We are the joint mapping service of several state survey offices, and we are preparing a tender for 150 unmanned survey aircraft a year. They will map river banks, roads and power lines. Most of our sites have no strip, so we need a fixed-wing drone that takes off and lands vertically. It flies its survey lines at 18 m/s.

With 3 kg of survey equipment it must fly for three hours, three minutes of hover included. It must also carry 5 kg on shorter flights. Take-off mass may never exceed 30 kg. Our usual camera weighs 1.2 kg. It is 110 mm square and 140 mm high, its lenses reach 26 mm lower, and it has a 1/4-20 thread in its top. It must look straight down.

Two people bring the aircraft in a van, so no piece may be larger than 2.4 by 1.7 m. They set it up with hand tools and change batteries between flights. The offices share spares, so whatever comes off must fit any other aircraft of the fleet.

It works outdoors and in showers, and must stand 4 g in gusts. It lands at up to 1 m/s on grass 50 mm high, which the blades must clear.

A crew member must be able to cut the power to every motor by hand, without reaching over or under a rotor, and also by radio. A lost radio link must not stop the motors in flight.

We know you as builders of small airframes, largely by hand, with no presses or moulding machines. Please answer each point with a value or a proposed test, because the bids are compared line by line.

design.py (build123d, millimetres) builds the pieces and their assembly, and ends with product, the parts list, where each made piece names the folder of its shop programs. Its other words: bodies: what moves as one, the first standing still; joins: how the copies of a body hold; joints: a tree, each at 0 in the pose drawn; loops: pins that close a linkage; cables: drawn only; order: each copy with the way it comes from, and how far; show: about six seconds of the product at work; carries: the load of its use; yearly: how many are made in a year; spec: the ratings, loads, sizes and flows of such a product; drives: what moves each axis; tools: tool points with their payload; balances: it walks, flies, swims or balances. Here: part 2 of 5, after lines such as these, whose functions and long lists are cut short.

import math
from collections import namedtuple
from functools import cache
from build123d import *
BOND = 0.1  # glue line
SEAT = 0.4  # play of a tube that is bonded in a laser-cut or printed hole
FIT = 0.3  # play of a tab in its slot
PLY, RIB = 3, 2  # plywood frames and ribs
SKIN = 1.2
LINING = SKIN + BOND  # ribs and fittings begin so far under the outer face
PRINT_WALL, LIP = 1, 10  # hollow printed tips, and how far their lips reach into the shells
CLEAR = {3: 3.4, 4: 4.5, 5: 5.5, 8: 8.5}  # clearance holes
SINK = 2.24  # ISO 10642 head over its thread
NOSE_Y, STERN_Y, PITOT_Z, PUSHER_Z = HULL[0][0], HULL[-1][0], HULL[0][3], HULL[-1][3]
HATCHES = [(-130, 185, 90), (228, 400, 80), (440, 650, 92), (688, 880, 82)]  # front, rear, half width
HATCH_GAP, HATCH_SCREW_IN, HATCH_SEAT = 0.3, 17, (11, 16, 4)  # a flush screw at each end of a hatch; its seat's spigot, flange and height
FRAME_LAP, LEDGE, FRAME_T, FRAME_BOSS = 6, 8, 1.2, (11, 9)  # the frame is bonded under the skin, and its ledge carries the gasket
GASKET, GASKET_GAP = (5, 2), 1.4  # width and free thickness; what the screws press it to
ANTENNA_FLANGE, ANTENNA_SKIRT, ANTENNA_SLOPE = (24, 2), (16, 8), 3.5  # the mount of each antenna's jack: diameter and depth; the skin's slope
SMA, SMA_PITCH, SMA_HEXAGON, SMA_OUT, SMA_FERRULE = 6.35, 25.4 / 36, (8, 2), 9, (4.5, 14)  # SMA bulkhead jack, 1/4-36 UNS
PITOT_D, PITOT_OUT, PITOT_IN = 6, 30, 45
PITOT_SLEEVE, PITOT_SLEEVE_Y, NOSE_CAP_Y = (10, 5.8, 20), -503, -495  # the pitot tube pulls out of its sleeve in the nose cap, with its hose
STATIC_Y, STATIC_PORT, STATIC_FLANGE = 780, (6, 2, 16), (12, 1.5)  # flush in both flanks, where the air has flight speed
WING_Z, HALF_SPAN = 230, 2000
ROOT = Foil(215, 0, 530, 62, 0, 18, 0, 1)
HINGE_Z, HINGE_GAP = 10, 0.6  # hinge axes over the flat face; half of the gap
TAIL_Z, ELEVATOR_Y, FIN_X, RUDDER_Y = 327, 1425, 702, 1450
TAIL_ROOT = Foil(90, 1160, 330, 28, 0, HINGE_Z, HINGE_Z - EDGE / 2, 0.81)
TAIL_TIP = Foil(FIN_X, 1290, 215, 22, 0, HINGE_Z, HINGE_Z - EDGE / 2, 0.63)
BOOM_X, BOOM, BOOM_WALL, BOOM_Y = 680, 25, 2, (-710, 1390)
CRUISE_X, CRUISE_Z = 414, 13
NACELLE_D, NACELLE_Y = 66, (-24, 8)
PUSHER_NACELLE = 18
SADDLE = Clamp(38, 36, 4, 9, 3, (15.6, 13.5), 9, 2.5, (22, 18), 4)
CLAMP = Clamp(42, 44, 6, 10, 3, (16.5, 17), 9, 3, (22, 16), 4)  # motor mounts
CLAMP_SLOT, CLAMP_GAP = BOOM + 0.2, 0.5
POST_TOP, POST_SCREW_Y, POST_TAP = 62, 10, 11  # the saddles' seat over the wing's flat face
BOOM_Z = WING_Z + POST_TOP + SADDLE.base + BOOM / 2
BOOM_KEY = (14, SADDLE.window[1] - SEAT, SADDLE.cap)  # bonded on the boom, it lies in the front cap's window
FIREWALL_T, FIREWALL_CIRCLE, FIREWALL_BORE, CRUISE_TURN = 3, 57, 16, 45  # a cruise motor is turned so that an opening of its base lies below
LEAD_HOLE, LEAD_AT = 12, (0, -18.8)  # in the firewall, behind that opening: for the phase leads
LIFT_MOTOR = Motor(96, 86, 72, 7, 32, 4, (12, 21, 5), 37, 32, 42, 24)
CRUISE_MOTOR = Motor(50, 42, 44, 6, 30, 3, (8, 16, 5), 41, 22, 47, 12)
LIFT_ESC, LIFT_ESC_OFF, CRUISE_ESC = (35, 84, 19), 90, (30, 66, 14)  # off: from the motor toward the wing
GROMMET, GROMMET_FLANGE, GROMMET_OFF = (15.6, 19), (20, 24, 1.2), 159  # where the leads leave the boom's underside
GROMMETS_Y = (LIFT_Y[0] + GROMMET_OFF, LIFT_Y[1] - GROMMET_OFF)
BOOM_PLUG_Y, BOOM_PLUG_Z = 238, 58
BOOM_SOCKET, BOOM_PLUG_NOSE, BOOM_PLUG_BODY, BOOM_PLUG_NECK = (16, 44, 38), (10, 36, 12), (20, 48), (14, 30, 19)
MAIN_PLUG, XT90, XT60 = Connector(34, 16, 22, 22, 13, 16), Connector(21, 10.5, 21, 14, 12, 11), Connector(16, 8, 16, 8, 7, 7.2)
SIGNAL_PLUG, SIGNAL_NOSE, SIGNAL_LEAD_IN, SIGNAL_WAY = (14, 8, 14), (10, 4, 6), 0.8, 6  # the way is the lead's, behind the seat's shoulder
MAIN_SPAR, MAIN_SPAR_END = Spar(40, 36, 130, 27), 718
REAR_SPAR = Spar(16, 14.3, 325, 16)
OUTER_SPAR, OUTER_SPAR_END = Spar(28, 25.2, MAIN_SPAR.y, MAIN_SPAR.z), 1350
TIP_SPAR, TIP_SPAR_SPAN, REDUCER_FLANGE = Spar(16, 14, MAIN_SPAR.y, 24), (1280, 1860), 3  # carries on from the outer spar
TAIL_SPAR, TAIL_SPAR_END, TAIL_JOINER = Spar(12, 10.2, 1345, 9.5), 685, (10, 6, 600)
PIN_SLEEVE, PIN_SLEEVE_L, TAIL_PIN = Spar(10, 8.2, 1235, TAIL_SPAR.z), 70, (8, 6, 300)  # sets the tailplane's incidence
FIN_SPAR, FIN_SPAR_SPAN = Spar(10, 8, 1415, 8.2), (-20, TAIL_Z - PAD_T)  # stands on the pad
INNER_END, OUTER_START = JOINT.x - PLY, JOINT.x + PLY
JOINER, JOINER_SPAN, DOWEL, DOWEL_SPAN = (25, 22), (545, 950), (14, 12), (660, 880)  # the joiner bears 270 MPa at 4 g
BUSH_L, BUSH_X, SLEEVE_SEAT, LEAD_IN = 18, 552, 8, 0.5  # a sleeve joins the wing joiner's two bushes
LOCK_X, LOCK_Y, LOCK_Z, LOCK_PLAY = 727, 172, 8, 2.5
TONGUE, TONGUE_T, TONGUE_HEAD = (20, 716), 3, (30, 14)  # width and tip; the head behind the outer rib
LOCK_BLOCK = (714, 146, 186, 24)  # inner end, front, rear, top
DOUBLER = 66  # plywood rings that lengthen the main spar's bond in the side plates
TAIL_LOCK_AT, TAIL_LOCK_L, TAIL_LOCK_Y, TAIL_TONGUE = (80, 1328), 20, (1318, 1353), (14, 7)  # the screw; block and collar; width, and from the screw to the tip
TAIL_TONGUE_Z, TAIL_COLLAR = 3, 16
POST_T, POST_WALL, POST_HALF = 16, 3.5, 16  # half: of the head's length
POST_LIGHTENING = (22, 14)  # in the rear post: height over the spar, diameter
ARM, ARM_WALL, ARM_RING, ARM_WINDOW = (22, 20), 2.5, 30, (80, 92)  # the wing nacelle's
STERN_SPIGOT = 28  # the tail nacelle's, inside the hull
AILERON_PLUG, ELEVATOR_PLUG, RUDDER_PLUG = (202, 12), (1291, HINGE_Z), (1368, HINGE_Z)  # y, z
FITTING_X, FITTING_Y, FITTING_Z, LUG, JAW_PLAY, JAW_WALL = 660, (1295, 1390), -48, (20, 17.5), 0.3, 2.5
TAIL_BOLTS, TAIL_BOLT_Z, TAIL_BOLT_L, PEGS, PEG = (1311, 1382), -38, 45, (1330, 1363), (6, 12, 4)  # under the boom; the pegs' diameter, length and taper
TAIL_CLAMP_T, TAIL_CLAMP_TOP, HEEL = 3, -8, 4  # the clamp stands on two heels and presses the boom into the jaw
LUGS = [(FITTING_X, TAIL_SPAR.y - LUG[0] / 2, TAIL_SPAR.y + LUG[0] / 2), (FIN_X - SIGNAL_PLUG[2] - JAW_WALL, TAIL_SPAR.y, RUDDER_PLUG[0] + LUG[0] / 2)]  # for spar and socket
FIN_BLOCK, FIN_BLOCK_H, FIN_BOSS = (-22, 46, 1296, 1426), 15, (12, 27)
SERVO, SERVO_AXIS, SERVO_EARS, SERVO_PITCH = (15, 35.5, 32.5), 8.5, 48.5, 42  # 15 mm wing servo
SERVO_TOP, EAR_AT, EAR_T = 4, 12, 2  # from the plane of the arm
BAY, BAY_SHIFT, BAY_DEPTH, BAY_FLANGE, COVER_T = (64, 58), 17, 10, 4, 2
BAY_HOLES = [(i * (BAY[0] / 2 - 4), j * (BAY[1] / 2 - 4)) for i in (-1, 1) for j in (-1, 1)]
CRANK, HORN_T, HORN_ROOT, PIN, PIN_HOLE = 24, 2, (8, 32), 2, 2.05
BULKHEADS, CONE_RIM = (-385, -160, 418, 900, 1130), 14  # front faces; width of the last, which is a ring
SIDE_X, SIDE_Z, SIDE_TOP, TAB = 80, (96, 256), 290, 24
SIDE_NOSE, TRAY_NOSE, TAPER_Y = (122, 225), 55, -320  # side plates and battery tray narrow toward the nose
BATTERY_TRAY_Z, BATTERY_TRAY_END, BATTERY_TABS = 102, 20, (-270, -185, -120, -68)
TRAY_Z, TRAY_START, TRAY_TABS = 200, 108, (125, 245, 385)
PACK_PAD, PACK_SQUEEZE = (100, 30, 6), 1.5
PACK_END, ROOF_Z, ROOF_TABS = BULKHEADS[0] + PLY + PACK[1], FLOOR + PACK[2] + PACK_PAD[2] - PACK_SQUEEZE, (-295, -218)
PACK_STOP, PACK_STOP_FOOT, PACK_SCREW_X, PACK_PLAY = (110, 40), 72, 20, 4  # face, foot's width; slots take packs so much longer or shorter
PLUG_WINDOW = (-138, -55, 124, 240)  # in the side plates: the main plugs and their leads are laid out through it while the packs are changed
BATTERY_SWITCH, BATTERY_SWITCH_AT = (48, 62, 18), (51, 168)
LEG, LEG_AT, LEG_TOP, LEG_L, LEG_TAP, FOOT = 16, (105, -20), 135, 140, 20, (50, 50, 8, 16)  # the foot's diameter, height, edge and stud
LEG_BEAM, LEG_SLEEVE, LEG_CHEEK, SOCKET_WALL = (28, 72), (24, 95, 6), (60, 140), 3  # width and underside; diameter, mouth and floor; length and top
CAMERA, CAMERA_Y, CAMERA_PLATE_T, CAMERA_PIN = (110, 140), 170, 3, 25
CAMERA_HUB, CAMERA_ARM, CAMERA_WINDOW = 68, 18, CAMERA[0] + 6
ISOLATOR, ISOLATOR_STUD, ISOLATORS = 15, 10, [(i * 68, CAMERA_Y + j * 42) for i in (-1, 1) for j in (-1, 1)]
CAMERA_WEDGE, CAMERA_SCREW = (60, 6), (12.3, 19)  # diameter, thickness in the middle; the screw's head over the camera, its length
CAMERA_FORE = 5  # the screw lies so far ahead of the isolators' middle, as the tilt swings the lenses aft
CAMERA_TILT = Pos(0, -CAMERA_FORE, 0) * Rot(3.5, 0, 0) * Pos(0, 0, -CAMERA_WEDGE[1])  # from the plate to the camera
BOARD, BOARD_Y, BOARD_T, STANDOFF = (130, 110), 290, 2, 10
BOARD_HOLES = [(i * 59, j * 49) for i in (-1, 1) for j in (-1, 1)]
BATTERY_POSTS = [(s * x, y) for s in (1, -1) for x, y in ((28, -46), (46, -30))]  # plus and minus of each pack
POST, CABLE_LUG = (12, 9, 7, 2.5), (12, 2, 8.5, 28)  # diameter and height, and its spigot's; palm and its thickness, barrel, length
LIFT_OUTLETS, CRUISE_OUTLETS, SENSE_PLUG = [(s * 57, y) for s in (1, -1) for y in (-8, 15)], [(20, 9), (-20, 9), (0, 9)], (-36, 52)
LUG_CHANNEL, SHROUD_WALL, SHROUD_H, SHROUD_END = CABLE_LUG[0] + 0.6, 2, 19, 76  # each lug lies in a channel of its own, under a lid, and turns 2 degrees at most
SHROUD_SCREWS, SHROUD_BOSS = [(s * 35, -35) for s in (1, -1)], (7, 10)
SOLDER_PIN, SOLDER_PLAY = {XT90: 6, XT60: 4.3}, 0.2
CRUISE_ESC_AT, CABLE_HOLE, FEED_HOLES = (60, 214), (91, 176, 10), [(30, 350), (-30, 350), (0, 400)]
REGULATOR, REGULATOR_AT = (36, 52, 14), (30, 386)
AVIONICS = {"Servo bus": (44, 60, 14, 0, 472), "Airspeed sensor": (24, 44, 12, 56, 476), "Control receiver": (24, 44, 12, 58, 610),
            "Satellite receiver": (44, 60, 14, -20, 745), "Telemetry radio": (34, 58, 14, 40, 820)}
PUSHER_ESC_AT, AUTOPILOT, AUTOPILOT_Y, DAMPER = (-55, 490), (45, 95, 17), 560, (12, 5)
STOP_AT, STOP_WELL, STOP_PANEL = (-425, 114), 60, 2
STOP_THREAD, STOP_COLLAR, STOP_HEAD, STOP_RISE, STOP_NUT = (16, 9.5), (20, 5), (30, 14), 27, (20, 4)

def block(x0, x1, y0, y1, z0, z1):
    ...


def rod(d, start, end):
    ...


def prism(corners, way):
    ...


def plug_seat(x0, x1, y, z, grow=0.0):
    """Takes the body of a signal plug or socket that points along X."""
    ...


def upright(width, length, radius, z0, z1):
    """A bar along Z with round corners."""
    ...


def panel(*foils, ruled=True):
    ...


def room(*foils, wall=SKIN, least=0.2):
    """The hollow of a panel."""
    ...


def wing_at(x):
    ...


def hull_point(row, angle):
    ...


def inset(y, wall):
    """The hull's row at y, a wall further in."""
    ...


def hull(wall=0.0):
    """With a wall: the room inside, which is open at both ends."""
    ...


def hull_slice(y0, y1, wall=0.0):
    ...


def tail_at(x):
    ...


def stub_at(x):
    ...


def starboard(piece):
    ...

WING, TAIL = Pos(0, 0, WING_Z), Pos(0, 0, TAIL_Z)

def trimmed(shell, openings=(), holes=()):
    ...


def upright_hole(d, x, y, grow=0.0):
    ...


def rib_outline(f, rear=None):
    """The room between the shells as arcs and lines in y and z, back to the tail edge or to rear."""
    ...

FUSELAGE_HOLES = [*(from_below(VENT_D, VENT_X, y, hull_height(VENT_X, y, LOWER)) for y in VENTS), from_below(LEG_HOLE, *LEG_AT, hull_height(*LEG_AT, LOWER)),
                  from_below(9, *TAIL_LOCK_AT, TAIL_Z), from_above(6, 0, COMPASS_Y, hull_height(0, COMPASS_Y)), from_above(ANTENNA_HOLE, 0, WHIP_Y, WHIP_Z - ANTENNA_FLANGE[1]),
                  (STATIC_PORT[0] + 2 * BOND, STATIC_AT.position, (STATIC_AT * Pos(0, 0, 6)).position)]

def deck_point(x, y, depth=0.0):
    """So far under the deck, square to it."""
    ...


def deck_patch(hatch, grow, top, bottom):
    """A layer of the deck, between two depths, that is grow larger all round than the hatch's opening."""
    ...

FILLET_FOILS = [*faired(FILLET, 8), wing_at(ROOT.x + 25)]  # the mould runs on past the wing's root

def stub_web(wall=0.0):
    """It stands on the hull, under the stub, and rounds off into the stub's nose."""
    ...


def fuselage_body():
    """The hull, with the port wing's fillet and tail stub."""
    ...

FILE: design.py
def stub_windows(grow=0.0, x0=TAIL_ROOT.x - 5, x1=TAIL_ROOT.x + 5):
    """In the stub's end wall: for joiner, pin, sockets and tongue."""
    y, half = TAIL_LOCK_AT[1], TAIL_TONGUE[0] / 2 + 0.5 + grow
    return [*(rod(d + SEAT + 2 * grow, (x0, spar.y, spar.z), (x1, spar.y, spar.z)) for d, spar in ((TAIL_JOINER[0], TAIL_SPAR), (TAIL_PIN[0], PIN_SLEEVE))),
            *(plug_seat(x0, x1, *at, grow) for at in (ELEVATOR_PLUG, RUDDER_PLUG)),
            block(x0, x1, y - half, y + half, TAIL_TONGUE_Z - FIT - grow, TAIL_TONGUE_Z + TONGUE_T + FIT + grow)]


WELL_HOLE = STOP_WELL + 2 * (STOP_PANEL + BOND)


@cache
def make_port_fuselage():
    """The halves are bonded along the middle; a glass tape inside the seam is not drawn"""
    half = CAMERA_WINDOW / 2
    with BuildPart() as shell:
        add(fuselage_body() & block(0, ROOT.x - BOND, NOSE_CAP_Y, STERN_Y - BOND, 0, 400))
        add(hull(SKIN).fuse(WING * room(*FILLET_FOILS), TAIL * room(stub_at(-5), stub_at(TAIL_ROOT.x - SKIN)), stub_web(SKIN)), mode=Mode.SUBTRACT)
    return trimmed(shell.part, [*(deck_patch(hatch, 0, -5, 5) for hatch in HATCHES), *(TAIL * opening for opening in stub_windows()),
                                block(-5, half, CAMERA_Y - half, CAMERA_Y + half, 20, 100), rod(WELL_HOLE, (0, STOP_AT[0], 40), (0, *STOP_AT))], FUSELAGE_HOLES)


def make_starboard_fuselage():
    return starboard(make_port_fuselage())


def make_nose_cap():
    """Its lip is bonded into the hull; it holds the pitot tube's sleeve."""
    end, boss = PITOT_SLEEVE_Y + PITOT_SLEEVE[2], PITOT_SLEEVE[0] + 2 * RIB
    with BuildPart() as cap:
        add([hull() & block(-60, 60, NOSE_Y - 1, NOSE_CAP_Y, 100, 220), hull_slice(NOSE_CAP_Y - 1, NOSE_CAP_Y + LIP - PRINT_WALL, LINING)])
        extrude(cap.faces().sort_by(Axis.Y)[-1], PRINT_WALL, dir=(0, 1, 0))  # the flared lip ends in a square rim
        add(hull_slice(NOSE_CAP_Y - 6, NOSE_CAP_Y + LIP + 1, LINING + RIB), mode=Mode.SUBTRACT)
        add(rod(boss, (0, PITOT_SLEEVE_Y, PITOT_Z), (0, end, PITOT_Z)))
        add([rod(PITOT_SLEEVE[0] + 2 * BOND, (0, PITOT_SLEEVE_Y, PITOT_Z), (0, end, PITOT_Z)), rod(PITOT_D + FIT, (0, NOSE_Y - 1, PITOT_Z), (0, end, PITOT_Z))], mode=Mode.SUBTRACT)
    return cap.part


def hatch_screws(hatch):
    """On the deck at both ends of a hatch, square to it."""
    return [Plane(deck_point(0, y), x_dir=(1, 0, 0), z_dir=Vector(1, 0, 0).cross(deck_point(0, y + 5) - deck_point(0, y - 5))).location
            for y in (hatch[0] + HATCH_SCREW_IN, hatch[1] - HATCH_SCREW_IN)]


def hatch_holes(hatch, grow=0.0):
    return [upright_hole(HATCH_SEAT[0] + SEAT, 0, place.position.Y, grow) for place in hatch_screws(hatch)]


def make_hatch(hatch):
    return trimmed(deck_patch(hatch, -HATCH_GAP, 0, SKIN), hatch_holes(hatch))


def make_hatch_frame(hatch):
    """It stiffens the opening's edge. A boss at each end takes a hatch screw, and stops its seat when the gasket is pressed enough."""
    ledge, (boss, depth), seat = SKIN + GASKET_GAP, FRAME_BOSS, HATCH_SEAT[2]
    with BuildPart() as frame:
        add(deck_patch(hatch, FRAME_LAP, LINING, ledge + FRAME_T))
        add([deck_patch(hatch, 0, 0, ledge), deck_patch(hatch, -LEDGE, 0.5, 6)], mode=Mode.SUBTRACT)
        for place, s in zip(hatch_screws(hatch), (-1, 1)):
            near, far = s * (HATCH_SCREW_IN - LEDGE + 1), s * (HATCH_SCREW_IN - 1)
            add(place * (rod(boss, (0, 0, -seat), (0, 0, -seat - depth)) + block(-boss / 2 + 1, boss / 2 - 1, *sorted((0, far)), -seat - 4, -seat)
                         + block(-2 * boss, 2 * boss, *sorted((near, far)), -seat - 3, -seat + 0.4)))
            add(place * rod(4 + 1, (0, 0, 0), (0, 0, -seat - depth)), mode=Mode.SUBTRACT)  # for a heat-set insert
    return frame.part


def hatch_gasket(hatch):
    ledge, edge = SKIN + GASKET_GAP, (LEDGE - GASKET[0]) / 2
    with BuildPart() as gasket:
        add(deck_patch(hatch, -edge, ledge - GASKET[1], ledge))
        add(deck_patch(hatch, edge - LEDGE, -1, 5), mode=Mode.SUBTRACT)
    return gasket.part


def make_hatch_seat():
    """Bonded into a hatch from below, so that the screw doesn't crush the sandwich. Its face lies on Z = 0."""
    spigot, flange, height = HATCH_SEAT
    head, bore = 4 * SINK / 2, CLEAR[4] / 2
    return turned([(head, 0), (spigot / 2, 0), (spigot / 2, -LINING), (flange / 2, -LINING), (flange / 2, -height), (bore, -height), (bore, bore - head)])


def bulkhead_outline(y, rim=0.0):
    """Arcs on Plane.XZ that follow the shell at the narrower face of the bulkhead at y, or lie a rim further in."""
    points = [hull_point(inset(y if y < 0 else y + PLY, LINING + rim), 7.5 * k) for k in range(49)]
    points = [(p.X, p.Z) for p in points]
    return Face(Wire([Edge.make_three_point_arc(*points[k:k + 3]) for k in range(0, 48, 2)]))


# ================================================================ plywood frame
def window(x0, x1, y0, y1, radius=8):
    """A rectangle, with rounded corners unless radius is 0, for an opening, a tab or an outline."""
    corners = Face(Wire.make_polygon([(x0, y0), (x1, y0), (x1, y1), (x0, y1)]))
    return corners.fillet_2d(radius, corners.vertices()) if radius else corners


def slot_for(x, y, width, height):
    return window(x - (width + FIT) / 2, x + (width + FIT) / 2, y - (height + FIT) / 2, y + (height + FIT) / 2, 0)


def hole(x, y, d):
    return Face(Wire.make_circle(d / 2, Plane((x, y, 0))))


def plate(outline, openings=(), plane=Plane.XY, thickness=PLY, tabs=()):
    with BuildPart() as sheet:
        with BuildSketch(plane):
            add([outline, *tabs])
            if openings:
                add(openings, mode=Mode.SUBTRACT)
        extrude(amount=thickness, dir=plane.z_dir)
    return sheet.part


def bulkhead(k, openings):
    return plate(bulkhead_outline(BULKHEADS[k]), openings, Plane.XZ.offset(-PLY))


SIDE_MID = SIDE_X + PLY / 2
NOSE_TABS, WAIST_TABS = (150, 200), (250,)  # heights of the side plates' end tabs


def make_nose_bulkhead():
    x, z, d = CABLE_HOLE
    return bulkhead(0, [*(slot_for(s * SIDE_MID, at, PLY, TAB) for s in (1, -1) for at in NOSE_TABS), window(-52, 52, 134, 228, 15),  # a hand reaches the stop button's back
                        slot_for(0, BATTERY_TRAY_Z + PLY / 2, TAB, PLY), hole(x, z, d), hole(-x, z, d)])


def make_battery_bulkhead():
    outer = SIDE_X + PLY + FIT / 2
    return bulkhead(1, [window(-outer, outer, SIDE_Z[0] - FIT / 2, SIDE_Z[1] + FIT / 2, 0), window(-62, 62, 268, 310, 16),
                        *(window(*sorted((s * 98, s * 134)), 145, 245, 14) for s in (1, -1))])


def make_wing_bulkhead():
    return bulkhead(2, [window(-SIDE_X - FIT, SIDE_X + FIT, TRAY_Z, TRAY_Z + 25, 0), window(-68, 68, TRAY_Z + 10, 318, 12), window(-102, 102, 90, 184, 40),
                        *(slot_for(s * SIDE_MID, z, PLY, TAB) for s in (1, -1) for z in WAIST_TABS),
                        *(window(*sorted((s * 98, s * 138)), 186, 222, 12) for s in (1, -1)), *(hole(s * 100, 284, 34) for s in (1, -1))])


def make_tail_bulkhead():
    return bulkhead(3, [window(-52, 52, 218, 326, 25), window(-42, 42, 164, 190, 12), *(hole(s * 82, 235, 32) for s in (1, -1)),
                        *(slot_for(s * 35, TRAY_Z + PLY / 2, TAB, PLY) for s in (1, -1))])


def make_cone_bulkhead():
    return bulkhead(4, [bulkhead_outline(BULKHEADS[4], CONE_RIM)])


def unit_screws(length, x=0, y=0):
    return [(x, y + s * (length / 2 - 8)) for s in (-1, 1)]


# y and z; their heads are sunk, as the packs slide past them
SIDE_SCREWS = [(y, at[1]) for unit, at in ((CRUISE_ESC, CRUISE_ESC_AT), (BATTERY_SWITCH, BATTERY_SWITCH_AT)) for _, y in unit_screws(unit[1], y=at[0])]


@cache
def side_plate_blank():
    nose, waist, rear = BULKHEADS[0] + PLY, BULKHEADS[1] + PLY, BULKHEADS[2]
    low, high, keel = SIDE_Z[0], SIDE_Z[1], TRAY_Z - 12
    fore, aft = (LEG_AT[1] + s * (LEG_BEAM[0] + FIT) / 2 for s in (-1, 1))  # the notch that stands on the leg socket
    outline = [(nose, SIDE_NOSE[0]), (TAPER_Y, low), (waist, low), (waist, low - 5), (fore, low - 5), (fore, BATTERY_TRAY_Z), (aft, BATTERY_TRAY_Z), (aft, low - 5),
               (20, low - 5), (150, keel), (rear, keel), (rear, SIDE_TOP - 15), (360, SIDE_TOP), (90, SIDE_TOP), (waist, high + 6), (waist, high), (TAPER_Y, high), (nose, SIDE_NOSE[1])]
    tabs = [*(window(nose - PLY, nose + 1, z - TAB / 2, z + TAB / 2, 0) for z in NOSE_TABS), *(window(rear - 1, rear + PLY, z - TAB / 2, z + TAB / 2, 0) for z in WAIST_TABS)]
    openings = [*(hole(s.y, WING_Z + s.z, s.d + SEAT) for s in (MAIN_SPAR, REAR_SPAR)),
                *(slot_for(y, z + PLY / 2, TAB, PLY) for places, z in ((BATTERY_TABS, BATTERY_TRAY_Z), (ROOF_TABS, ROOF_Z), (TRAY_TABS, TRAY_Z)) for y in places),
                window(-355, -275, 135, 218, 20), window(-260, -180, 124, 230, 20), window(*PLUG_WINDOW, 20), window(-38, 8, 156, 256, 15),
                window(170, 310, 216, 278, 10), window(345, 400, 218, 264, 12)]
    return plate(Face(Wire.make_polygon(outline)), openings, Plane.YZ.offset(-PLY / 2), tabs=tabs)


def side_plate(side):
    with BuildPart() as sheet:
        add(side_plate_blank())
        with Locations(*(Plane((-side * PLY / 2, y, z), z_dir=(-side, 0, 0)) for y, z in SIDE_SCREWS)):
            CounterSinkHole(CLEAR[3] / 2, 3 * SINK / 2, PLY, 90)
    return sheet.part


def make_port_side_plate():
    return side_plate(1)


def make_starboard_side_plate():
    return side_plate(-1)


def make_spar_doubler():
    return plate(hole(0, 0, DOUBLER), [hole(0, 0, MAIN_SPAR.d + SEAT)])


def side_tabs(places):
    return [window(-SIDE_X - PLY, SIDE_X + PLY, y - TAB / 2, y + TAB / 2, 0) for y in places]


def pack_windows(*spans):
    """Narrower than a pack, which slides on their rims."""
    return [window(*sorted((s * 14, s * 58)), y0, y1, 15) for s in (1, -1) for y0, y1 in spans]


PACK_SCREWS = [(s * PACK_SCREW_X, LEG_AT[1]) for s in (1, -1)]


def make_battery_tray():
    openings = [*(hole(x, y, CLEAR[5]) for x, y in PACK_SCREWS), *pack_windows((-340, -255), (-240, -180), (-150, -50))]
    nose = BULKHEADS[0] + PLY
    side = [(TRAY_NOSE, nose), (SIDE_X, TAPER_Y), (SIDE_X, BATTERY_TRAY_END)]
    outline = Face(Wire.make_polygon([*side, *((-x, y) for x, y in side[::-1])]))
    return plate(outline, openings, tabs=[*side_tabs(BATTERY_TABS), window(-TAB / 2, TAB / 2, nose - PLY, nose + 1, 0)])


def make_battery_roof():
    front, rear = ROOF_TABS[0] - 20, ROOF_TABS[1] + 20
    return plate(window(-SIDE_X, SIDE_X, front, rear, 0), pack_windows((front + 28, rear - 28)), tabs=side_tabs(ROOF_TABS))


# Those that get warm are screwed down; the others lie on pads.
WARM_UNITS = {"Port regulator": (*REGULATOR, *REGULATOR_AT), "Starboard regulator": (*REGULATOR, -REGULATOR_AT[0], REGULATOR_AT[1]), "Pusher": (*CRUISE_ESC, *PUSHER_ESC_AT)}
TRAY_UNITS = {**AVIONICS, **WARM_UNITS}
UNIT_SCREWS = [at for _, length, _, x, y in WARM_UNITS.values() for at in unit_screws(length, x, y)]
STANDOFFS = [(x, BOARD_Y + y) for x, y in BOARD_HOLES]


def make_equipment_tray():
    end, half = BULKHEADS[3], CAMERA[0] / 2 + 2
    outline = [(-SIDE_X, TRAY_START), (SIDE_X, TRAY_START), (SIDE_X, 650), (62, end), (-62, end), (-SIDE_X, 650)]
    tabs = [*side_tabs(TRAY_TABS), *(window(s * 35 - TAB / 2, s * 35 + TAB / 2, end - 1, end + PLY, 0) for s in (1, -1))]
    openings = [window(-half, half, TRAY_START - 10, CAMERA_Y + half, 4),  # open to the front
                window(-46, 46, 252, 330, 12), *(hole(x, y, CLEAR[4]) for x, y in ISOLATORS), *(hole(x, y, CLEAR[3]) for x, y in STANDOFFS),
                *(hole(x, y, CLEAR[3]) for x, y in UNIT_SCREWS), *(hole(x, y, 12) for x, y in FEED_HOLES),
                window(-66, -32, 540, 610, 12), window(-62, 30, 625, 700, 15), window(-50, 8, 795, 880, 12), window(16, 56, 660, 775, 12)]
    return plate(Face(Wire.make_polygon(outline)), openings, tabs=tabs)


# ================================================================ aluminium
CORNER = 3
POST_HOLES = [(0, s * POST_SCREW_Y) for s in (-1, 1)]


def clamp_height(kind):
    return kind.base + BOOM - CLAMP_GAP


def cap_holes(kind):
    return [(i * kind.screws[0], j * kind.screws[1]) for i in (-1, 1) for j in (-1, 1)]


def base_holes(kind):
    return motor_holes(LIFT_MOTOR) if kind is CLAMP else POST_HOLES


@cache
def boom_clamp(kind):
    with BuildPart() as clamp:
        with BuildSketch():
            RectangleRounded(kind.width, kind.length, CORNER)
        extrude(amount=clamp_height(kind))
        with BuildSketch(Plane.XY.offset(kind.base)):
            Rectangle(CLAMP_SLOT, kind.length + 2)
            Rectangle(kind.width + 2, kind.length - 2 * kind.pillar)
        extrude(amount=BOOM, mode=Mode.SUBTRACT)
        with Locations(*((x, y, clamp_height(kind)) for x, y in cap_holes(kind))):
            Hole(kind.thread / 2, kind.tap)
        with Locations(*((x, y, kind.base) for x, y in base_holes(kind))):
            CounterSinkHole(CLEAR[kind.base_thread] / 2, kind.base_thread * SINK / 2, kind.base, 90)
    return clamp.part


def clamp_cap(kind, arm=(), openings=()):
    (x, y), (i, j) = ((a / 2, b / 2) for a, b in (kind[:2], kind.window))
    return plate(window(-x, x, -y, y, CORNER), [window(-i, i, -j, j, 4), *(hole(*at, CLEAR[kind.thread]) for at in cap_holes(kind)), *openings], thickness=kind.cap, tabs=arm)


def make_saddle():
    return boom_clamp(SADDLE)


def make_saddle_cap():
    return clamp_cap(SADDLE)


def make_motor_mount():
    """It hangs over the boom, upside down."""
    return boom_clamp(CLAMP)


def controller_plate_blank():
    (_, near), (_, far) = unit_screws(LIFT_ESC[1], y=LIFT_ESC_OFF)
    half = BOOM / 2 - 6
    return clamp_cap(CLAMP, [window(-BOOM / 2, BOOM / 2, 0, far + 8, CORNER)],
                     [window(-half, half, y0, y1, 5) for y0, y1 in ((CLAMP.length / 2 + 4, near - 9), (near + 9, far - 9))])


def make_controller_plate():
    """The motor mount's cap. Its arm lies along the boom, on Z = 0, and carries the controller on sunk screws."""
    with BuildPart() as sheet:
        add(controller_plate_blank())
        with Locations(*(Plane((x, y, 0), z_dir=(0, 0, -1)) for x, y in unit_screws(LIFT_ESC[1], y=LIFT_ESC_OFF))):
            CounterSinkHole(CLEAR[3] / 2, 3 * SINK / 2, CLAMP.cap, 90)
    return sheet.part


def spar_post(spar):
    """Bonded on a spar; its head carries a saddle. The spar's axis is X."""
    ring, top = spar.d / 2 + POST_WALL, POST_TOP - spar.z
    tangent = math.atan2(top, POST_HALF) - math.acos(ring / math.hypot(top, POST_HALF))
    side = [(ring * math.cos(tangent), ring * math.sin(tangent)), (POST_HALF, top)]
    with BuildPart() as post:
        with BuildSketch(Plane.YZ):
            with BuildLine():
                outline = Polyline(*side, *((-y, z) for y, z in side[::-1]))
                ThreePointArc(outline @ 1, (0, -ring), outline @ 0)
            make_face()
            Circle(spar.d / 2 + BOND, mode=Mode.SUBTRACT)
            if spar is REAR_SPAR:
                with Locations((0, POST_LIGHTENING[0])):
                    Circle(POST_LIGHTENING[1] / 2, mode=Mode.SUBTRACT)
        extrude(amount=POST_T / 2, both=True)
        with Locations(*((x, y, top) for x, y in POST_HOLES)):
            Hole(SADDLE.base_thread / 2, POST_TAP)
    return post.part


def make_main_post():
    return spar_post(MAIN_SPAR)


def make_rear_post():
    return spar_post(REAR_SPAR)


FIREWALL_HOLES = [(i * FIREWALL_CIRCLE / 2 / math.sqrt(2), j * FIREWALL_CIRCLE / 2 / math.sqrt(2)) for i in (-1, 1) for j in (-1, 1)]


def motor_holes(motor):
    return [(x * motor.circle / 2, y * motor.circle / 2) for x, y in ((0, -1), (0, 1), (-1, 0), (1, 0))]


CRUISE_HOLES = [tuple(Vector(at).rotate(Axis.Z, CRUISE_TURN))[:2] for at in motor_holes(CRUISE_MOTOR)]


def make_firewall():
    openings = [hole(0, 0, FIREWALL_BORE), hole(*LEAD_AT, LEAD_HOLE), *(hole(x, y, CLEAR[3]) for x, y in FIREWALL_HOLES + CRUISE_HOLES)]
    return plate(hole(0, 0, NACELLE_D), openings, thickness=FIREWALL_T)


def make_tail_clamp():
    """X is the aircraft's y, and Y the height over the tailplane."""
    front, rear = TAIL_BOLTS[0] - 8, TAIL_BOLTS[1] + 8
    openings = [window(front + 26, rear - 26, FITTING_Z + 6, TAIL_CLAMP_TOP - 12, 8), *(hole(y, TAIL_BOLT_Z, CLEAR[4]) for y in TAIL_BOLTS)]
    return plate(window(front, rear, FITTING_Z, TAIL_CLAMP_TOP, CORNER), openings, thickness=TAIL_CLAMP_T)


def make_lock_tongue():
    """Its origin is under the lock bolt."""
    (width, tip), (head, length), neck = TONGUE, TONGUE_HEAD, OUTER_START - LOCK_X
    side = [(tip - LOCK_X, width / 2 - 3), (tip - LOCK_X + 6, width / 2), (neck, width / 2), (neck, head / 2), (neck + length, head / 2)]
    with BuildSketch() as outline:
        Polygon(*((x, -y) for x, y in side), *side[::-1], align=None)
        SlotCenterToCenter(2 * LOCK_PLAY, CLEAR[5], mode=Mode.SUBTRACT)
    return plate(outline.sketch, thickness=TONGUE_T)


def make_camera_plate():
    """A hub with an arm to each isolator."""
    ends = [(x, y - CAMERA_Y) for x, y in ISOLATORS]
    with BuildSketch() as outline:
        Circle(CAMERA_HUB / 2)
        for end in ends[:2]:
            SlotCenterPoint((0, 0), end, CAMERA_ARM)
        fillet(outline.vertices().filter_by(lambda corner: 0 < abs(corner.Y) and math.hypot(corner.X, corner.Y) < CAMERA_HUB / 2 + 1), 6)
    return plate(outline.sketch, [hole(0, -CAMERA_FORE, 7), hole(0, CAMERA_PIN, 5.4), *(hole(x, y, CLEAR[4]) for x, y in ends)], thickness=CAMERA_PLATE_T)


def horn_blank():
    """The hinge's axis is X."""
    with BuildSketch() as outline:
        with BuildLine():
            Polyline((-3.5, -CRANK), (HORN_ROOT[0], -HINGE_Z), (HORN_ROOT[0], 1), (HORN_ROOT[1], 1), (HORN_ROOT[1], -HINGE_Z), (2.1, -CRANK - 2.8))
            RadiusArc((2.1, -CRANK - 2.8), (-3.5, -CRANK), 3.5)
        make_face()
    return plate(outline.sketch, [hole(15, -5, 4), hole(25, -5, 4)], Plane.YZ.offset(-HORN_T / 2), HORN_T)


def make_control_horn():
    with BuildPart() as horn:
        add(horn_blank())
        with Locations(Plane((HORN_T / 2, 0, -CRANK), z_dir=(1, 0, 0))):
            Hole(PIN_HOLE / 2, HORN_T)  # reamed
    return horn.part


def turned(profile):
    """Revolved about Z from (radius, z) corners."""
    with BuildPart() as piece:
        with BuildSketch(Plane.XZ):
            Polygon(*profile, align=None)
        revolve(axis=Axis.Z)
    return piece.part


def tube_profile(d, bore, length, lead=0):
    outside = [(d / 2 - lead, 0), (d / 2, lead), (d / 2, length - lead), (d / 2 - lead, length)] if lead else [(d / 2, 0), (d / 2, length)]
    return [(bore / 2, 0), *outside, (bore / 2, length)]


BUSH_D, BUSH_BORE, SLEEVE_BORE = MAIN_SPAR.bore - 2 * BOND, OUTER_SPAR.bore, OUTER_SPAR.d + 2 * BOND
SPAR_BUSH_L, MOUTH_BUSH_L = BUSH_L + SLEEVE_SEAT, BUSH_L + INNER_END - MAIN_SPAR_END
SLEEVE_SPAN = (BUSH_X + BUSH_L, MAIN_SPAR_END - BUSH_L + SLEEVE_SEAT)


def bush_bore(length):
    """For the wing joiner, and at Z = 0 for the sleeve."""
    joiner, sleeve = BUSH_BORE / 2, SLEEVE_BORE / 2
    return [(joiner + 1, length), (joiner, length - 1), (joiner, SLEEVE_SEAT + LEAD_IN), (joiner + LEAD_IN, SLEEVE_SEAT), (sleeve, SLEEVE_SEAT), (sleeve, LEAD_IN), (sleeve + LEAD_IN, 0)]


def make_spar_bush():
    return turned([*tube_profile(BUSH_D, BUSH_BORE, SPAR_BUSH_L, LEAD_IN)[1:-1], *bush_bore(SPAR_BUSH_L)])


def make_mouth_bush():
    """Its head stops on the main spar's end, which sets both bushes."""
    head = MAIN_SPAR.d / 2
    return turned([(BUSH_D / 2 - LEAD_IN, 0), (BUSH_D / 2, LEAD_IN), (BUSH_D / 2, BUSH_L), (head, BUSH_L),
                   (head, MOUTH_BUSH_L - LEAD_IN), (head - LEAD_IN, MOUTH_BUSH_L), *bush_bore(MOUTH_BUSH_L)])


def make_wing_joiner():
    return turned(tube_profile(*JOINER, JOINER_SPAN[1] - JOINER_SPAN[0], 1))


def make_wing_dowel():
    return turned(tube_profile(*DOWEL, DOWEL_SPAN[1] - DOWEL_SPAN[0], 1))


def make_leg():
    """Tapped M8 at both ends: it screws into its socket from outside, hand-tight, on to a bolt with a locking patch."""
    end = [(0, LEG_TAP), (8 / 2, LEG_TAP), (8 / 2, 0), (LEG / 2 - 1, 0), (LEG / 2, 1)]
    return turned([*end, *((r, LEG_L - z) for r, z in end[::-1])])


# ================================================================ printed nylon
def nacelle_drum(length):
    """The firewall lies on Z = 0; the drum is hollow for the motor's screw heads and leads."""
    with BuildPart() as drum:
        Cylinder(NACELLE_D / 2, length, align=(Align.CENTER, Align.CENTER, Align.MAX))
        with BuildSketch():
            Circle(NACELLE_D / 2 - ARM_WALL)
            with Locations(*FIREWALL_HOLES):
                Circle(5, mode=Mode.SUBTRACT)
        extrude(amount=ARM_WALL + 0.5 - length, mode=Mode.SUBTRACT)
        with Locations(*FIREWALL_HOLES):
            Hole(4 / 2, 9)  # for heat-set inserts
    return drum.part

def make_wing_nacelle():
    """Y is the motor's axis; the arm runs back to a ring on the main spar. A piece of the wing's nose fills the shells' notch beside the drum."""
    spar_z, lower = MAIN_SPAR.z - CRUISE_Z, Pos(0, 0, -CRUISE_Z)
    ends = [wing_at(CRUISE_X)._replace(x=s * NACELLE_D / 2) for s in (-1, 1)]
    with BuildPart() as nacelle:
        with Locations(Plane.XZ.offset(-NACELLE_Y[0])):
            add(nacelle_drum(NACELLE_Y[1] - NACELLE_Y[0]))
        add((lower * panel(*ends) & block(-NACELLE_D, NACELLE_D, -1, NACELLE_Y[1], -30, 30)) - rod(NACELLE_D - ARM_WALL, (0, -2, 0), (0, NACELLE_Y[1] + 1, 0)))
        add(block(-ARM[0] / 2, ARM[0] / 2, NACELLE_Y[1] - 1, MAIN_SPAR.y, 1 - ARM[1] / 2, 1 + ARM[1] / 2) & lower * room(*ends, wall=LINING))
        add(rod(MAIN_SPAR.d + 6, (-ARM_RING / 2, MAIN_SPAR.y, spar_z), (ARM_RING / 2, MAIN_SPAR.y, spar_z)))
        add(rod(MAIN_SPAR.d + SEAT, (-ARM_RING, MAIN_SPAR.y, spar_z), (ARM_RING, MAIN_SPAR.y, spar_z)), mode=Mode.SUBTRACT)
        low, high = 1 - ARM[1] / 2 + ARM_WALL, 1 + ARM[1] / 2 - ARM_WALL
        add(block(ARM_WALL - ARM[0] / 2, ARM[0] / 2 - ARM_WALL, 0, ARM_WINDOW[1], low, high), mode=Mode.SUBTRACT)
        add(block(-ARM[0], ARM[0], *ARM_WINDOW, low, high), mode=Mode.SUBTRACT)
    return nacelle.part


def make_tail_nacelle():
    """Its origin is on the pusher's axis, at the fuselage's end; its spigot is bonded into the hull."""
    spigot = hull_slice(STERN_Y - STERN_SPIGOT, STERN_Y, LINING) - hull_slice(STERN_Y - STERN_SPIGOT - 1, STERN_Y, LINING + RIB)
    with BuildPart() as nacelle:
        with Locations(Plane((0, PUSHER_NACELLE, 0), x_dir=(1, 0, 0), z_dir=(0, 1, 0))):
            add(nacelle_drum(PUSHER_NACELLE))
        with Locations((0, -STERN_Y, -PUSHER_Z)):
            add(spigot)
        with BuildSketch(Plane.XZ.offset(-10)):
            with Locations((0, LEAD_AT[1] + 1.5)):
                SlotOverall(LEAD_HOLE + 2, 7)  # for the phase leads
        extrude(amount=11, mode=Mode.SUBTRACT)
    return nacelle.part


LEG_BOLT = (13, 5.3, 20)  # ISO 4017 M8: across flats, head, length


def make_leg_socket():
    """A beam under the battery tray and both side plates, with a sleeve at each end. Its origin lies at z = 0, midway between the legs."""
    (width, under), (sleeve, mouth, floor), (cheek, cheek_top), x, wall = LEG_BEAM, LEG_SLEEVE, LEG_CHEEK, LEG_AT[0], SOCKET_WALL
    side, head = SIDE_X + PLY + BOND, LEG_TOP + floor
    end = [(SIDE_X, under), (x + sleeve / 2, mouth), (x + sleeve / 2, BATTERY_TRAY_Z)]
    with BuildPart() as socket:
        with BuildSketch(Plane.XZ):
            Polygon(*end, *((-a, z) for a, z in end[::-1]), align=None)
        extrude(amount=width / 2, both=True)
        add([block(10 - SIDE_X, SIDE_X - 10, *sorted((s * wall / 2, s * width)), under + wall, BATTERY_TRAY_Z - wall) for s in (1, -1)], mode=Mode.SUBTRACT)
        for s in (1, -1):
            add([rod(sleeve, (s * x, 0, mouth), (s * x, 0, head + LEG_BOLT[1])), block(*sorted((s * side, s * x)), -wall, wall, mouth, cheek_top),
                 block(*sorted((s * side, s * (side + wall))), -cheek / 2, cheek / 2, mouth - wall, cheek_top),
                 rod(12, (s * PACK_SCREW_X, 0, under + 1), (s * PACK_SCREW_X, 0, BATTERY_TRAY_Z - 1))])
            add([rod(LEG + SEAT, (s * x, 0, under - 5), (s * x, 0, LEG_TOP)), rod(CLEAR[8], (s * x, 0, mouth), (s * x, 0, head + 1)),
                 rod(5 + 1, (s * PACK_SCREW_X, 0, BATTERY_TRAY_Z - 12), (s * PACK_SCREW_X, 0, BATTERY_TRAY_Z))], mode=Mode.SUBTRACT)  # for heat-set inserts
        with BuildSketch(Plane.XY.offset(head)):
            with Locations((x, 0), (-x, 0)):
                RegularPolygon((LEG_BOLT[0] + 3 * BOND) / 2, 6, major_radius=False)
        extrude(amount=LEG_BOLT[1], mode=Mode.SUBTRACT)
    return socket.part


PACK_STOP_Y = PACK_END + PACK_PAD[2] - PACK_SQUEEZE


def make_pack_stop():
    """Its origin is on the tray, in the face that carries the pad."""
    (width, height), wall, screws_y = PACK_STOP, SOCKET_WALL, LEG_AT[1] - PACK_STOP_Y
    with BuildPart() as stop:
        with BuildSketch():
            with Locations((0, (screws_y + 16) / 2)):
                Rectangle(PACK_STOP_FOOT, screws_y + 16)
            with Locations((0, screws_y / 2 - 4)):
                RectangleRounded(PACK_STOP_FOOT - 20, screws_y - 32, 10, mode=Mode.SUBTRACT)
            with Locations((PACK_SCREW_X, screws_y), (-PACK_SCREW_X, screws_y)):
                SlotCenterToCenter(2 * PACK_PLAY, CLEAR[5], rotation=90, mode=Mode.SUBTRACT)
        extrude(amount=wall)
        add(block(-width / 2, width / 2, 0, wall, 0, height))
        for x in (-PACK_STOP_FOOT / 2, PACK_STOP_FOOT / 2 - wall):
            add(prism([(x, 1, 1), (x, screws_y + 16, 1), (x, screws_y + 16, 8), (x, 1, height)], (wall, 0, 0)))
    return stop.part


def make_switch_well():
    """Flush with the chin; its foot is bonded to the nose bulkhead."""
    y, z = STOP_AT
    with BuildPart() as well:
        add(hull() & rod(STOP_WELL + 2 * STOP_PANEL, (0, y, 40), (0, y, z + STOP_PANEL)))
        add([block(-20, 20, y, BULKHEADS[0], z, z + STOP_PANEL), block(-20, 20, BULKHEADS[0] - STOP_PANEL, BULKHEADS[0], z - 5, z + 16)])
        add([rod(STOP_WELL, (0, y, 30), (0, y, z)), rod(STOP_THREAD[0] + 0.3, (0, y, 30), (0, y, z + 5))], mode=Mode.SUBTRACT)
    return well.part


def make_spar_reducer():
    """Bonded into the outer spar's end, which lies on Z = 0; Y is up."""
    depth, off = OUTER_SPAR_END - TIP_SPAR_SPAN[0], TIP_SPAR.z - OUTER_SPAR.z
    r, flange = (OUTER_SPAR.bore - 3 * BOND) / 2, OUTER_SPAR.d / 2
    with BuildPart() as reducer:
        add(turned([(0, -depth), (r - LEAD_IN, -depth), (r, LEAD_IN - depth), (r, 0), (flange, 0), (flange, REDUCER_FLANGE), (0, REDUCER_FLANGE)]))
        with Locations((0, off, REDUCER_FLANGE)):
            CounterSinkHole((TIP_SPAR.d + SEAT) / 2, (TIP_SPAR.d + SEAT) / 2 + LEAD_IN, depth + REDUCER_FLANGE, 90)
    return reducer.part


@cache
def make_port_lock_block():
    """Bonded to the mouth bush and the joint rib. The lock bolt draws the tongue against its roof."""
    (x0, y0, y1, top), roof, half = LOCK_BLOCK, LOCK_Z + TONGUE_T, TONGUE[0] / 2 + 1
    with BuildPart() as lock:
        add(block(x0, INNER_END, y0, y1, LINING, top))
        add([block(x0 - 1, INNER_END + 1, LOCK_Y - half, LOCK_Y + half, 0, roof), rod(MAIN_SPAR.d + 2 * BOND, (x0 - 1, *MAIN_SPAR[2:]), (INNER_END + 1, *MAIN_SPAR[2:])),
             prism([(INNER_END - 3, LOCK_Y - half, roof), (INNER_END, LOCK_Y - half, roof), (INNER_END, LOCK_Y - half, roof + 1)], (0, 2 * half, 0)),
             rod(5 + 1, (LOCK_X, LOCK_Y, 0), (LOCK_X, LOCK_Y, top))], mode=Mode.SUBTRACT)  # for a heat-set insert
    return lock.part


def make_starboard_lock_block():
    return starboard(make_port_lock_block())


def end_rib(f, x, rear=None):
    """A printed rib from x outboard, which closes the shells."""
    return Pos(x, 0, 0) * plate(rib_outline(f, rear), plane=Plane.YZ, thickness=RIB)


def plug_pockets(x0, x1):
    """Walls round the seats of the elevator's and the rudder's plug."""
    return [plug_seat(x0, x1, *at, 1.5) for at in (ELEVATOR_PLUG, RUDDER_PLUG)]


@cache
def make_port_stub_rib():
    """Bonded behind the stub's end wall. It carries the tail joiner, the incidence pin and both sockets; the lock screw draws the tongue against its roof."""
    (x, y), face, back_ = TAIL_LOCK_AT, TAIL_ROOT.x - LINING, TAIL_ROOT.x - SIGNAL_PLUG[2]
    root, half = x - TAIL_LOCK_L / 2, TAIL_TONGUE[0] / 2 + 0.5
    with BuildPart() as rib_:
        add([end_rib(stub_at(face), face - RIB), block(root, face, *TAIL_LOCK_Y, LINING, LUG[1]), *plug_pockets(back_ - RIB, face),
             rod(TAIL_PIN[0] + 2 * RIB, (back_, *PIN_SLEEVE[2:]), (face, *PIN_SLEEVE[2:]))])
        add([*stub_windows(x0=root - 1)[:2], *(plug_seat(back_, face + 1, *at) for at in (ELEVATOR_PLUG, RUDDER_PLUG)),
             *(rod(SIGNAL_WAY, (root, *at), (face, *at)) for at in (ELEVATOR_PLUG, RUDDER_PLUG)), block(root - 1, face + 1, y - half, y + half, 0, TAIL_TONGUE_Z + TONGUE_T),
             rod(4 + 1, (x, y, 0), (x, y, LUG[1]))], mode=Mode.SUBTRACT)  # for a heat-set insert
    return rib_.part


@cache
def make_port_tail_root_rib():
    """It carries both plugs, the pin's sleeve and the tongue; its collar is bonded on the tail spar, and its flange on the lower shell."""
    (x, y), (width, reach), root, plugs = TAIL_LOCK_AT, TAIL_TONGUE, TAIL_ROOT.x, (ELEVATOR_PLUG, RUDDER_PLUG)
    end, back_ = root + TAIL_LOCK_L, root + SIGNAL_PLUG[2]
    with BuildPart() as rib_:
        with BuildSketch(Plane.XY.offset(TAIL_TONGUE_Z)):
            Polygon((x - reach, y - width / 2 + 2), (x - reach + 3, y - width / 2), (end, y - width / 2), (end, TAIL_SPAR.y), (root, TAIL_SPAR.y), (root, y + width / 2),
                    (x - reach + 3, y + width / 2), (x - reach, y + width / 2 - 2), align=None)
            with Locations((x, y)):
                Circle(CLEAR[4] / 2, mode=Mode.SUBTRACT)
        extrude(amount=TONGUE_T)
        chamfer(rib_.edges().group_by(Axis.X)[0].group_by(Axis.Z)[-1], 1)
        add([end_rib(tail_at(root + RIB), root, ELEVATOR_Y - HINGE_GAP), block(root, end, TAIL_SPAR.y - TAIL_COLLAR / 2, TAIL_SPAR.y + TAIL_COLLAR / 2, LINING, LUG[1]),
             block(root, root + LIP, TAIL_ROOT.le + 2 * LIP, TAIL_SPAR.y, LINING, LINING + RIB), *plug_pockets(root, back_ + RIB)])
        add([*(rod(spar.d + SEAT, (root, *spar[2:]), (end, *spar[2:])) for spar in (TAIL_SPAR, PIN_SLEEVE)), *(plug_seat(root, back_, *at) for at in plugs),
             *(rod(SIGNAL_WAY, (root, *at), (end, *at)) for at in plugs)], mode=Mode.SUBTRACT)
    return rib_.part


def make_grommet():
    """Lines a cable slot in the boom, whose face lies on Z = 0."""
    (width, length), (*flange, t) = GROMMET, GROMMET_FLANGE
    with BuildPart() as grommet:
        add([upright(*flange, 6, 0, t), upright(width, length, 4, -BOOM_WALL, t)])
        add(upright(width - 2 * PRINT_WALL, length - 2 * PRINT_WALL, 4 - PRINT_WALL, -BOOM_WALL, t), mode=Mode.SUBTRACT)
    return grommet.part


def make_boom_key():
    with BuildPart() as key:
        Box(*BOOM_KEY, align=(Align.CENTER, Align.CENTER, Align.MIN))
        chamfer(key.edges().group_by(Axis.Z)[-1], LEAD_IN)
    return key.part


def make_camera_wedge():
    """Its flat top lies on Z = 0, under the camera plate. It takes the camera's pin, and has a peg for the plate."""
    d, _ = CAMERA_WEDGE
    with BuildPart() as wedge:
        add([rod(d, (0, 0, -20), (0, 0, 0)), rod(5, (0, CAMERA_PIN, -1), (0, CAMERA_PIN, CAMERA_PLATE_T))])
        add([CAMERA_TILT * block(-50, 50, -50, 50, -40, 0), CAMERA_TILT * rod(7, (0, 0, -5), (0, 0, 20)),
             CAMERA_TILT * rod(5.4, (0, CAMERA_PIN, -1), (0, CAMERA_PIN, 3.3))], mode=Mode.SUBTRACT)
    return wedge.part


def make_camera_washer():
    """It stands on the camera plate, whose underside is Z = 0, and its top is square to the camera screw."""
    with BuildPart() as washer:
        add(rod(14, (0, -CAMERA_FORE, CAMERA_PLATE_T), (0, -CAMERA_FORE, 20)))
        add([CAMERA_TILT * block(-20, 20, -20, 20, CAMERA_SCREW[0], 50), CAMERA_TILT * rod(7, (0, 0, 0), (0, 0, 30))], mode=Mode.SUBTRACT)
    return washer.part


def make_antenna_mount():
    """Its face lies on Z = 0, and its flange on a skin that falls toward +Y. A hexagon keeps the jack from turning."""
    (flange, panel_t), (skirt, depth), (across, high) = ANTENNA_FLANGE, ANTENNA_SKIRT, SMA_HEXAGON
    bore, hollow = (SMA + 0.25) / 2, skirt / 2 - 2
    with BuildPart() as mount:
        Cylinder(flange / 2, depth, align=(Align.CENTER, Align.CENTER, Align.MAX))
        split(bisect_by=Plane((0, 0, -panel_t), z_dir=Vector(0, 0, 1).rotate(Axis.X, -ANTENNA_SLOPE)))
        add(turned([(0, -1), (skirt / 2, -1), (skirt / 2, LEAD_IN - depth), (skirt / 2 - LEAD_IN, -depth), (hollow, -depth), (hollow, -panel_t - high), (0, -panel_t - high)]))
        Hole(bore, depth)
        with BuildSketch(Plane.XY.offset(-panel_t)):
            RegularPolygon((across + 3 * BOND) / 2, 6, major_radius=False)
        extrude(amount=-high, mode=Mode.SUBTRACT)
    return mount.part


def lug_channels(grow=0.0):
    """From each battery post outward, on the board's top."""
    half = LUG_CHANNEL / 2 + grow
    return [window(*sorted((x - math.copysign(half, x), math.copysign(SHROUD_END, x))), y - half, y + half, 0) for x, y in BATTERY_POSTS]


def shroud_outline():
    (x, y), half = BATTERY_POSTS[0], LUG_CHANNEL / 2 + SHROUD_WALL
    with BuildSketch() as outline:
        add([*lug_channels(SHROUD_WALL), window(-x, x, y - half, y - half + 2 * SHROUD_WALL, 0)])
    return outline.sketch


def make_terminal_shroud():
    """It stands on the board, round the battery posts."""
    with BuildPart() as shroud:
        with BuildSketch():
            add(shroud_outline())
        extrude(amount=SHROUD_H)
        with Locations(*((x, y, SHROUD_H) for x, y in SHROUD_SCREWS)):
            Cylinder(SHROUD_BOSS[0] / 2, SHROUD_BOSS[1], align=(Align.CENTER, Align.CENTER, Align.MAX))
            Hole(PILOT / 2, SHROUD_BOSS[1])
        with BuildSketch():
            add(lug_channels())
        extrude(amount=SHROUD_H, mode=Mode.SUBTRACT)
    return shroud.part


def make_terminal_lid():
    half, (_, front), (_, rear) = LUG_CHANNEL / 2 + SHROUD_WALL, *BATTERY_POSTS[:2]
    return plate(window(-SHROUD_END, SHROUD_END, front - half, rear + half, 1), [window(-20, 20, front + 4, rear + 4, 4), *(hole(x, y, 2.5) for x, y in SHROUD_SCREWS)], thickness=COVER_T)


TAIL_BOOM_Z = BOOM_Z - TAIL_Z


@cache
def make_port_tail_fitting():
    """A jaw that takes the boom from inboard, under the tailplane's last rib with lugs for its spar and the rudder's socket.
    The tail bolts draw clamp, boom, jaw and fin block together."""
    (y0, y1), inside, outside = FITTING_Y, BOOM_X - BOOM / 2, BOOM_X + BOOM / 2
    low, high = TAIL_BOOM_Z - BOOM / 2 - JAW_PLAY, TAIL_BOOM_Z + BOOM / 2 + JAW_PLAY
    with BuildPart() as fitting:
        add([block(FITTING_X, FIN_X, y0, y1, high, 0), block(outside, FIN_X, y0, y1, low - 1, -1), block(inside + 1, FIN_X, y0, y1, low - JAW_WALL, low),
             block(FIN_X - JAW_WALL, FIN_X, y0, y1, FITTING_Z, low), *(block(x, FIN_X, front, rear, -1, LUG[1]) for x, front, rear in LUGS)])
        add(end_rib(TAIL_TIP, FIN_X - RIB, ELEVATOR_Y - HINGE_GAP))
        for y in TAIL_BOLTS:
            add([block(inside + 1, FIN_X, y - 5, y + 5, FITTING_Z, low), block(inside, FIN_X, y - 5, y + 5, FITTING_Z, FITTING_Z + HEEL)])
        add([block(FIN_X - PEG[1] - 3, FIN_X, y - 6, y + 6, TAIL_BOLT_Z - 6, low) for y in PEGS])
        with BuildSketch():
            with Locations(*((BOOM_X - 6, y) for y in (y0 + 19, y1 - 17))):
                RectangleRounded(18, 22, 5)
        extrude(amount=high - 1, mode=Mode.SUBTRACT)
        with BuildSketch(Plane.YZ.offset(FIN_X)):
            with Locations(((y0 + y1) / 2, TAIL_BOOM_Z)):
                with GridLocations((y1 - y0 - 3) / 3, 0, 3, 1):
                    RectangleRounded((y1 - y0 - 3) / 3 - 5, BOOM - 4, 3)
        extrude(amount=outside + JAW_WALL - FIN_X, mode=Mode.SUBTRACT)
        add([rod(TAIL_SPAR.d + SEAT, (FITTING_X - 1, TAIL_SPAR.y, TAIL_SPAR.z), (TAIL_SPAR_END, TAIL_SPAR.y, TAIL_SPAR.z)),
             rod(5 + 1, (FIN_X - 11, TAIL_SPAR.y, TAIL_SPAR.z), (FIN_X, TAIL_SPAR.y, TAIL_SPAR.z)),
             plug_seat(FIN_X - SIGNAL_PLUG[2], FIN_X + 1, *RUDDER_PLUG), rod(SIGNAL_WAY, (FITTING_X, *RUDDER_PLUG), (FIN_X, *RUDDER_PLUG)),
             *(rod(CLEAR[4], (FITTING_X, y, TAIL_BOLT_Z), (FIN_X, y, TAIL_BOLT_Z)) for y in TAIL_BOLTS)], mode=Mode.SUBTRACT)
        with BuildSketch(Plane.YZ.offset(FIN_X)):
            with Locations((PEGS[0], TAIL_BOLT_Z)):
                SlotCenterToCenter(1.2, PEG[0] + SEAT)
            with Locations((PEGS[1], TAIL_BOLT_Z)):
                Circle((PEG[0] + SEAT) / 2)
        extrude(amount=-PEG[1] - 1, mode=Mode.SUBTRACT)
    return fitting.part


def make_starboard_tail_fitting():
    return starboard(make_port_tail_fitting())


@cache
def make_port_fin_block():
    x0, x1, y0, y1 = FIN_BLOCK
    screw, (plug_x, plug_y), bolts = (-TAIL_SPAR.z, TAIL_SPAR.y), (-RUDDER_PLUG[1], RUDDER_PLUG[0]), [(-TAIL_BOLT_Z, y) for y in TAIL_BOLTS]
    (peg, peg_l, taper), (long, wide) = PEG, ((size + SEAT) / 2 for size in SIGNAL_PLUG[:2])
    # wall, front, rear; the thick walls lead the spar's moment to the rear bolt
    pockets = [(2, y0 + 2, TAIL_SPAR.y - 1.5), (2, TAIL_SPAR.y + 1.5, TAIL_BOLTS[1] - 2), (6, TAIL_BOLTS[1] + 2, FIN_SPAR.y - 8)]
    with BuildPart() as fitting:
        add(block(x0, x1, y0, y1, 0, FIN_BLOCK_H))
        add([block(x0 + wall, x1 - wall, a, b, 2, FIN_BLOCK_H + 1) for wall, a, b in pockets], mode=Mode.SUBTRACT)
        add([rod(FIN_BOSS[0], (*screw, 1), (*screw, FIN_BOSS[1])), block(plug_x - wide - 2, plug_x + wide + 2, plug_y - long - 2, plug_y + long + 2, 1, FIN_BLOCK_H),
             *(rod(13, (*bolt, 1), (*bolt, FIN_BLOCK_H)) for bolt in bolts)])
        add([rod(4 + 1, (*bolt, -1), (*bolt, 40)) for bolt in bolts], mode=Mode.SUBTRACT)  # for heat-set inserts
        with Locations(*((-TAIL_BOLT_Z, y) for y in PEGS)):  # they are home to their full diameter before the plug's nose arrives
            add(turned([(0, -peg_l), (peg / 4, -peg_l), (peg / 2, taper - peg_l), (peg / 2, 1), (peg + 0.5, 1), (peg + 0.5, 5), (0, 5)]))
        add([rod(CLEAR[5], (*screw, -1), (*screw, 40)), block(plug_x - wide, plug_x + wide, plug_y - long, plug_y + long, -1, SIGNAL_PLUG[2]),
             rod(FIN_SPAR.d + SEAT, (FIN_SPAR_SPAN[0], FIN_SPAR.y, FIN_SPAR.z), (x1 + 1, FIN_SPAR.y, FIN_SPAR.z)),
             block(plug_x, x1 + 1, plug_y - SIGNAL_WAY / 2, plug_y + SIGNAL_WAY / 2, 6, FIN_BLOCK_H + 1)], mode=Mode.SUBTRACT)
    return fitting.part


def make_starboard_fin_block():
    return starboard(make_port_fin_block())


PILOT = 1.8  # for tapping screws of 2.2


def make_servo_frame():
    """Its flange is bonded on the lower shell, round the opening that the cover fills."""
    with BuildPart() as frame:
        add(upright(*(size + 2 * BAY_FLANGE for size in BAY), 4 + BAY_FLANGE, LINING, COVER_T + PRINT_WALL))
        add(upright(*(size + FIT for size in BAY), 4 + FIT / 2, 0, COVER_T), mode=Mode.SUBTRACT)
        add(upright(*BAY, 4, COVER_T, BAY_DEPTH / 2))
        add(upright(BAY[0] - 2.4, BAY[1] - 2.4, 2.8, 0, BAY_DEPTH), mode=Mode.SUBTRACT)
        with BuildSketch(Plane.XY.offset(COVER_T)):
            with Locations(*BAY_HOLES):
                Circle(3.4)
        extrude(amount=BAY_DEPTH - COVER_T)
        with Locations(*((x, y, COVER_T) for x, y in BAY_HOLES)):
            Hole(PILOT / 2, BAY_DEPTH)
    return frame.part


def make_servo_cover():
    ear = EAR_AT + EAR_T - BAY_SHIFT
    with BuildPart() as cover:
        with BuildSketch():
            RectangleRounded(*BAY, 4)
            with Locations((0, -BAY_SHIFT)):
                SlotOverall(44, HORN_T + 2, mode=Mode.SUBTRACT)  # for the arm, port or starboard
            with Locations(*BAY_HOLES):
                Circle(1.25, mode=Mode.SUBTRACT)
        extrude(amount=COVER_T)
        for s in (1, -1):
            x = s * SERVO_PITCH / 2
            add(block(x - 3, x + 3, ear, ear + 8, 1, HINGE_Z + 6))
            add(rod(PILOT, (x, ear - 1, HINGE_Z), (x, ear + 9, HINGE_Z)), mode=Mode.SUBTRACT)
    return cover.part


def make_distribution_board():
    holes = [*(hole(x, y, 3.2) for x, y in BOARD_HOLES), *(hole(x, y, POST[2] + SOLDER_PLAY) for x, y in BATTERY_POSTS),
             *(hole(x, y + s * kind.pitch / 2, SOLDER_PIN[kind] + SOLDER_PLAY) for kind, places in ((XT90, LIFT_OUTLETS), (XT60, CRUISE_OUTLETS)) for x, y in places for s in (1, -1))]
    return plate(window(-BOARD[0] / 2, BOARD[0] / 2, -BOARD[1] / 2, BOARD[1] / 2, 4), holes, thickness=BOARD_T)


# ================================================================ bought units
def carbon_tube(d, bore, length):
    return turned(tube_profile(d, bore, length))


def make_boom():
    """Its axis is Y. It comes with three slots in its underside: for the plug's neck and both grommets."""
    slots = [(BOOM_PLUG_Y, BOOM_PLUG_NECK[:2]), *((y, GROMMET) for y in GROMMETS_Y)]
    with BuildPart() as tube:
        with BuildSketch(Plane.XZ.offset(-BOOM_Y[0])):
            RectangleRounded(BOOM, BOOM, 2)
            RectangleRounded(BOOM - 2 * BOOM_WALL, BOOM - 2 * BOOM_WALL, 0.5, mode=Mode.SUBTRACT)
        extrude(amount=BOOM_Y[0] - BOOM_Y[1])
        add([Pos(0, y, 0) * upright(width + 2 * BOND, length + 2 * BOND, 4 + BOND, -BOOM, 0) for y, (width, length) in slots], mode=Mode.SUBTRACT)
    return tube.part


def make_boom_socket():
    """Its mouth lies on Z = 0; its leads leave at the side."""
    (width, length, height), (*nose, depth) = BOOM_SOCKET, BOOM_PLUG_NOSE
    with BuildPart() as socket:
        add(upright(width, length, 1, -height, 0))
        add(upright(*(size + FIT for size in nose), 2, -depth - 1, 0), mode=Mode.SUBTRACT)
        chamfer(socket.faces().sort_by(Axis.Z)[-1].inner_wires()[0].edges(), 1.2)
    return socket.part


def make_boom_plug():
    """The face that meets the socket lies on Z = 0; its neck stands in the boom, and has a lead set at each end."""
    (*nose, depth), (*neck, height), under = BOOM_PLUG_NOSE, BOOM_PLUG_NECK, POST_TOP + SADDLE.base - BOOM_PLUG_Z
    with BuildPart() as plug:
        add([upright(*nose, 2, -depth, 1), upright(*BOOM_PLUG_BODY, 3, FIT, under), upright(*neck, 4, 1, under + height)])
        chamfer(plug.edges().group_by(Axis.Z)[0], 1)
    return plug.part


def make_static_port():
    """Its face lies on Z = 0, flush with the hull; its flange is bonded inside."""
    (d, bore, length), (flange, t) = STATIC_PORT, STATIC_FLANGE
    return turned([(bore / 2, 0), (d / 2, 0), (d / 2, LINING), (flange / 2, LINING), (flange / 2, LINING + t), (d / 2, LINING + t), (d / 2, length), (bore / 2, length)])
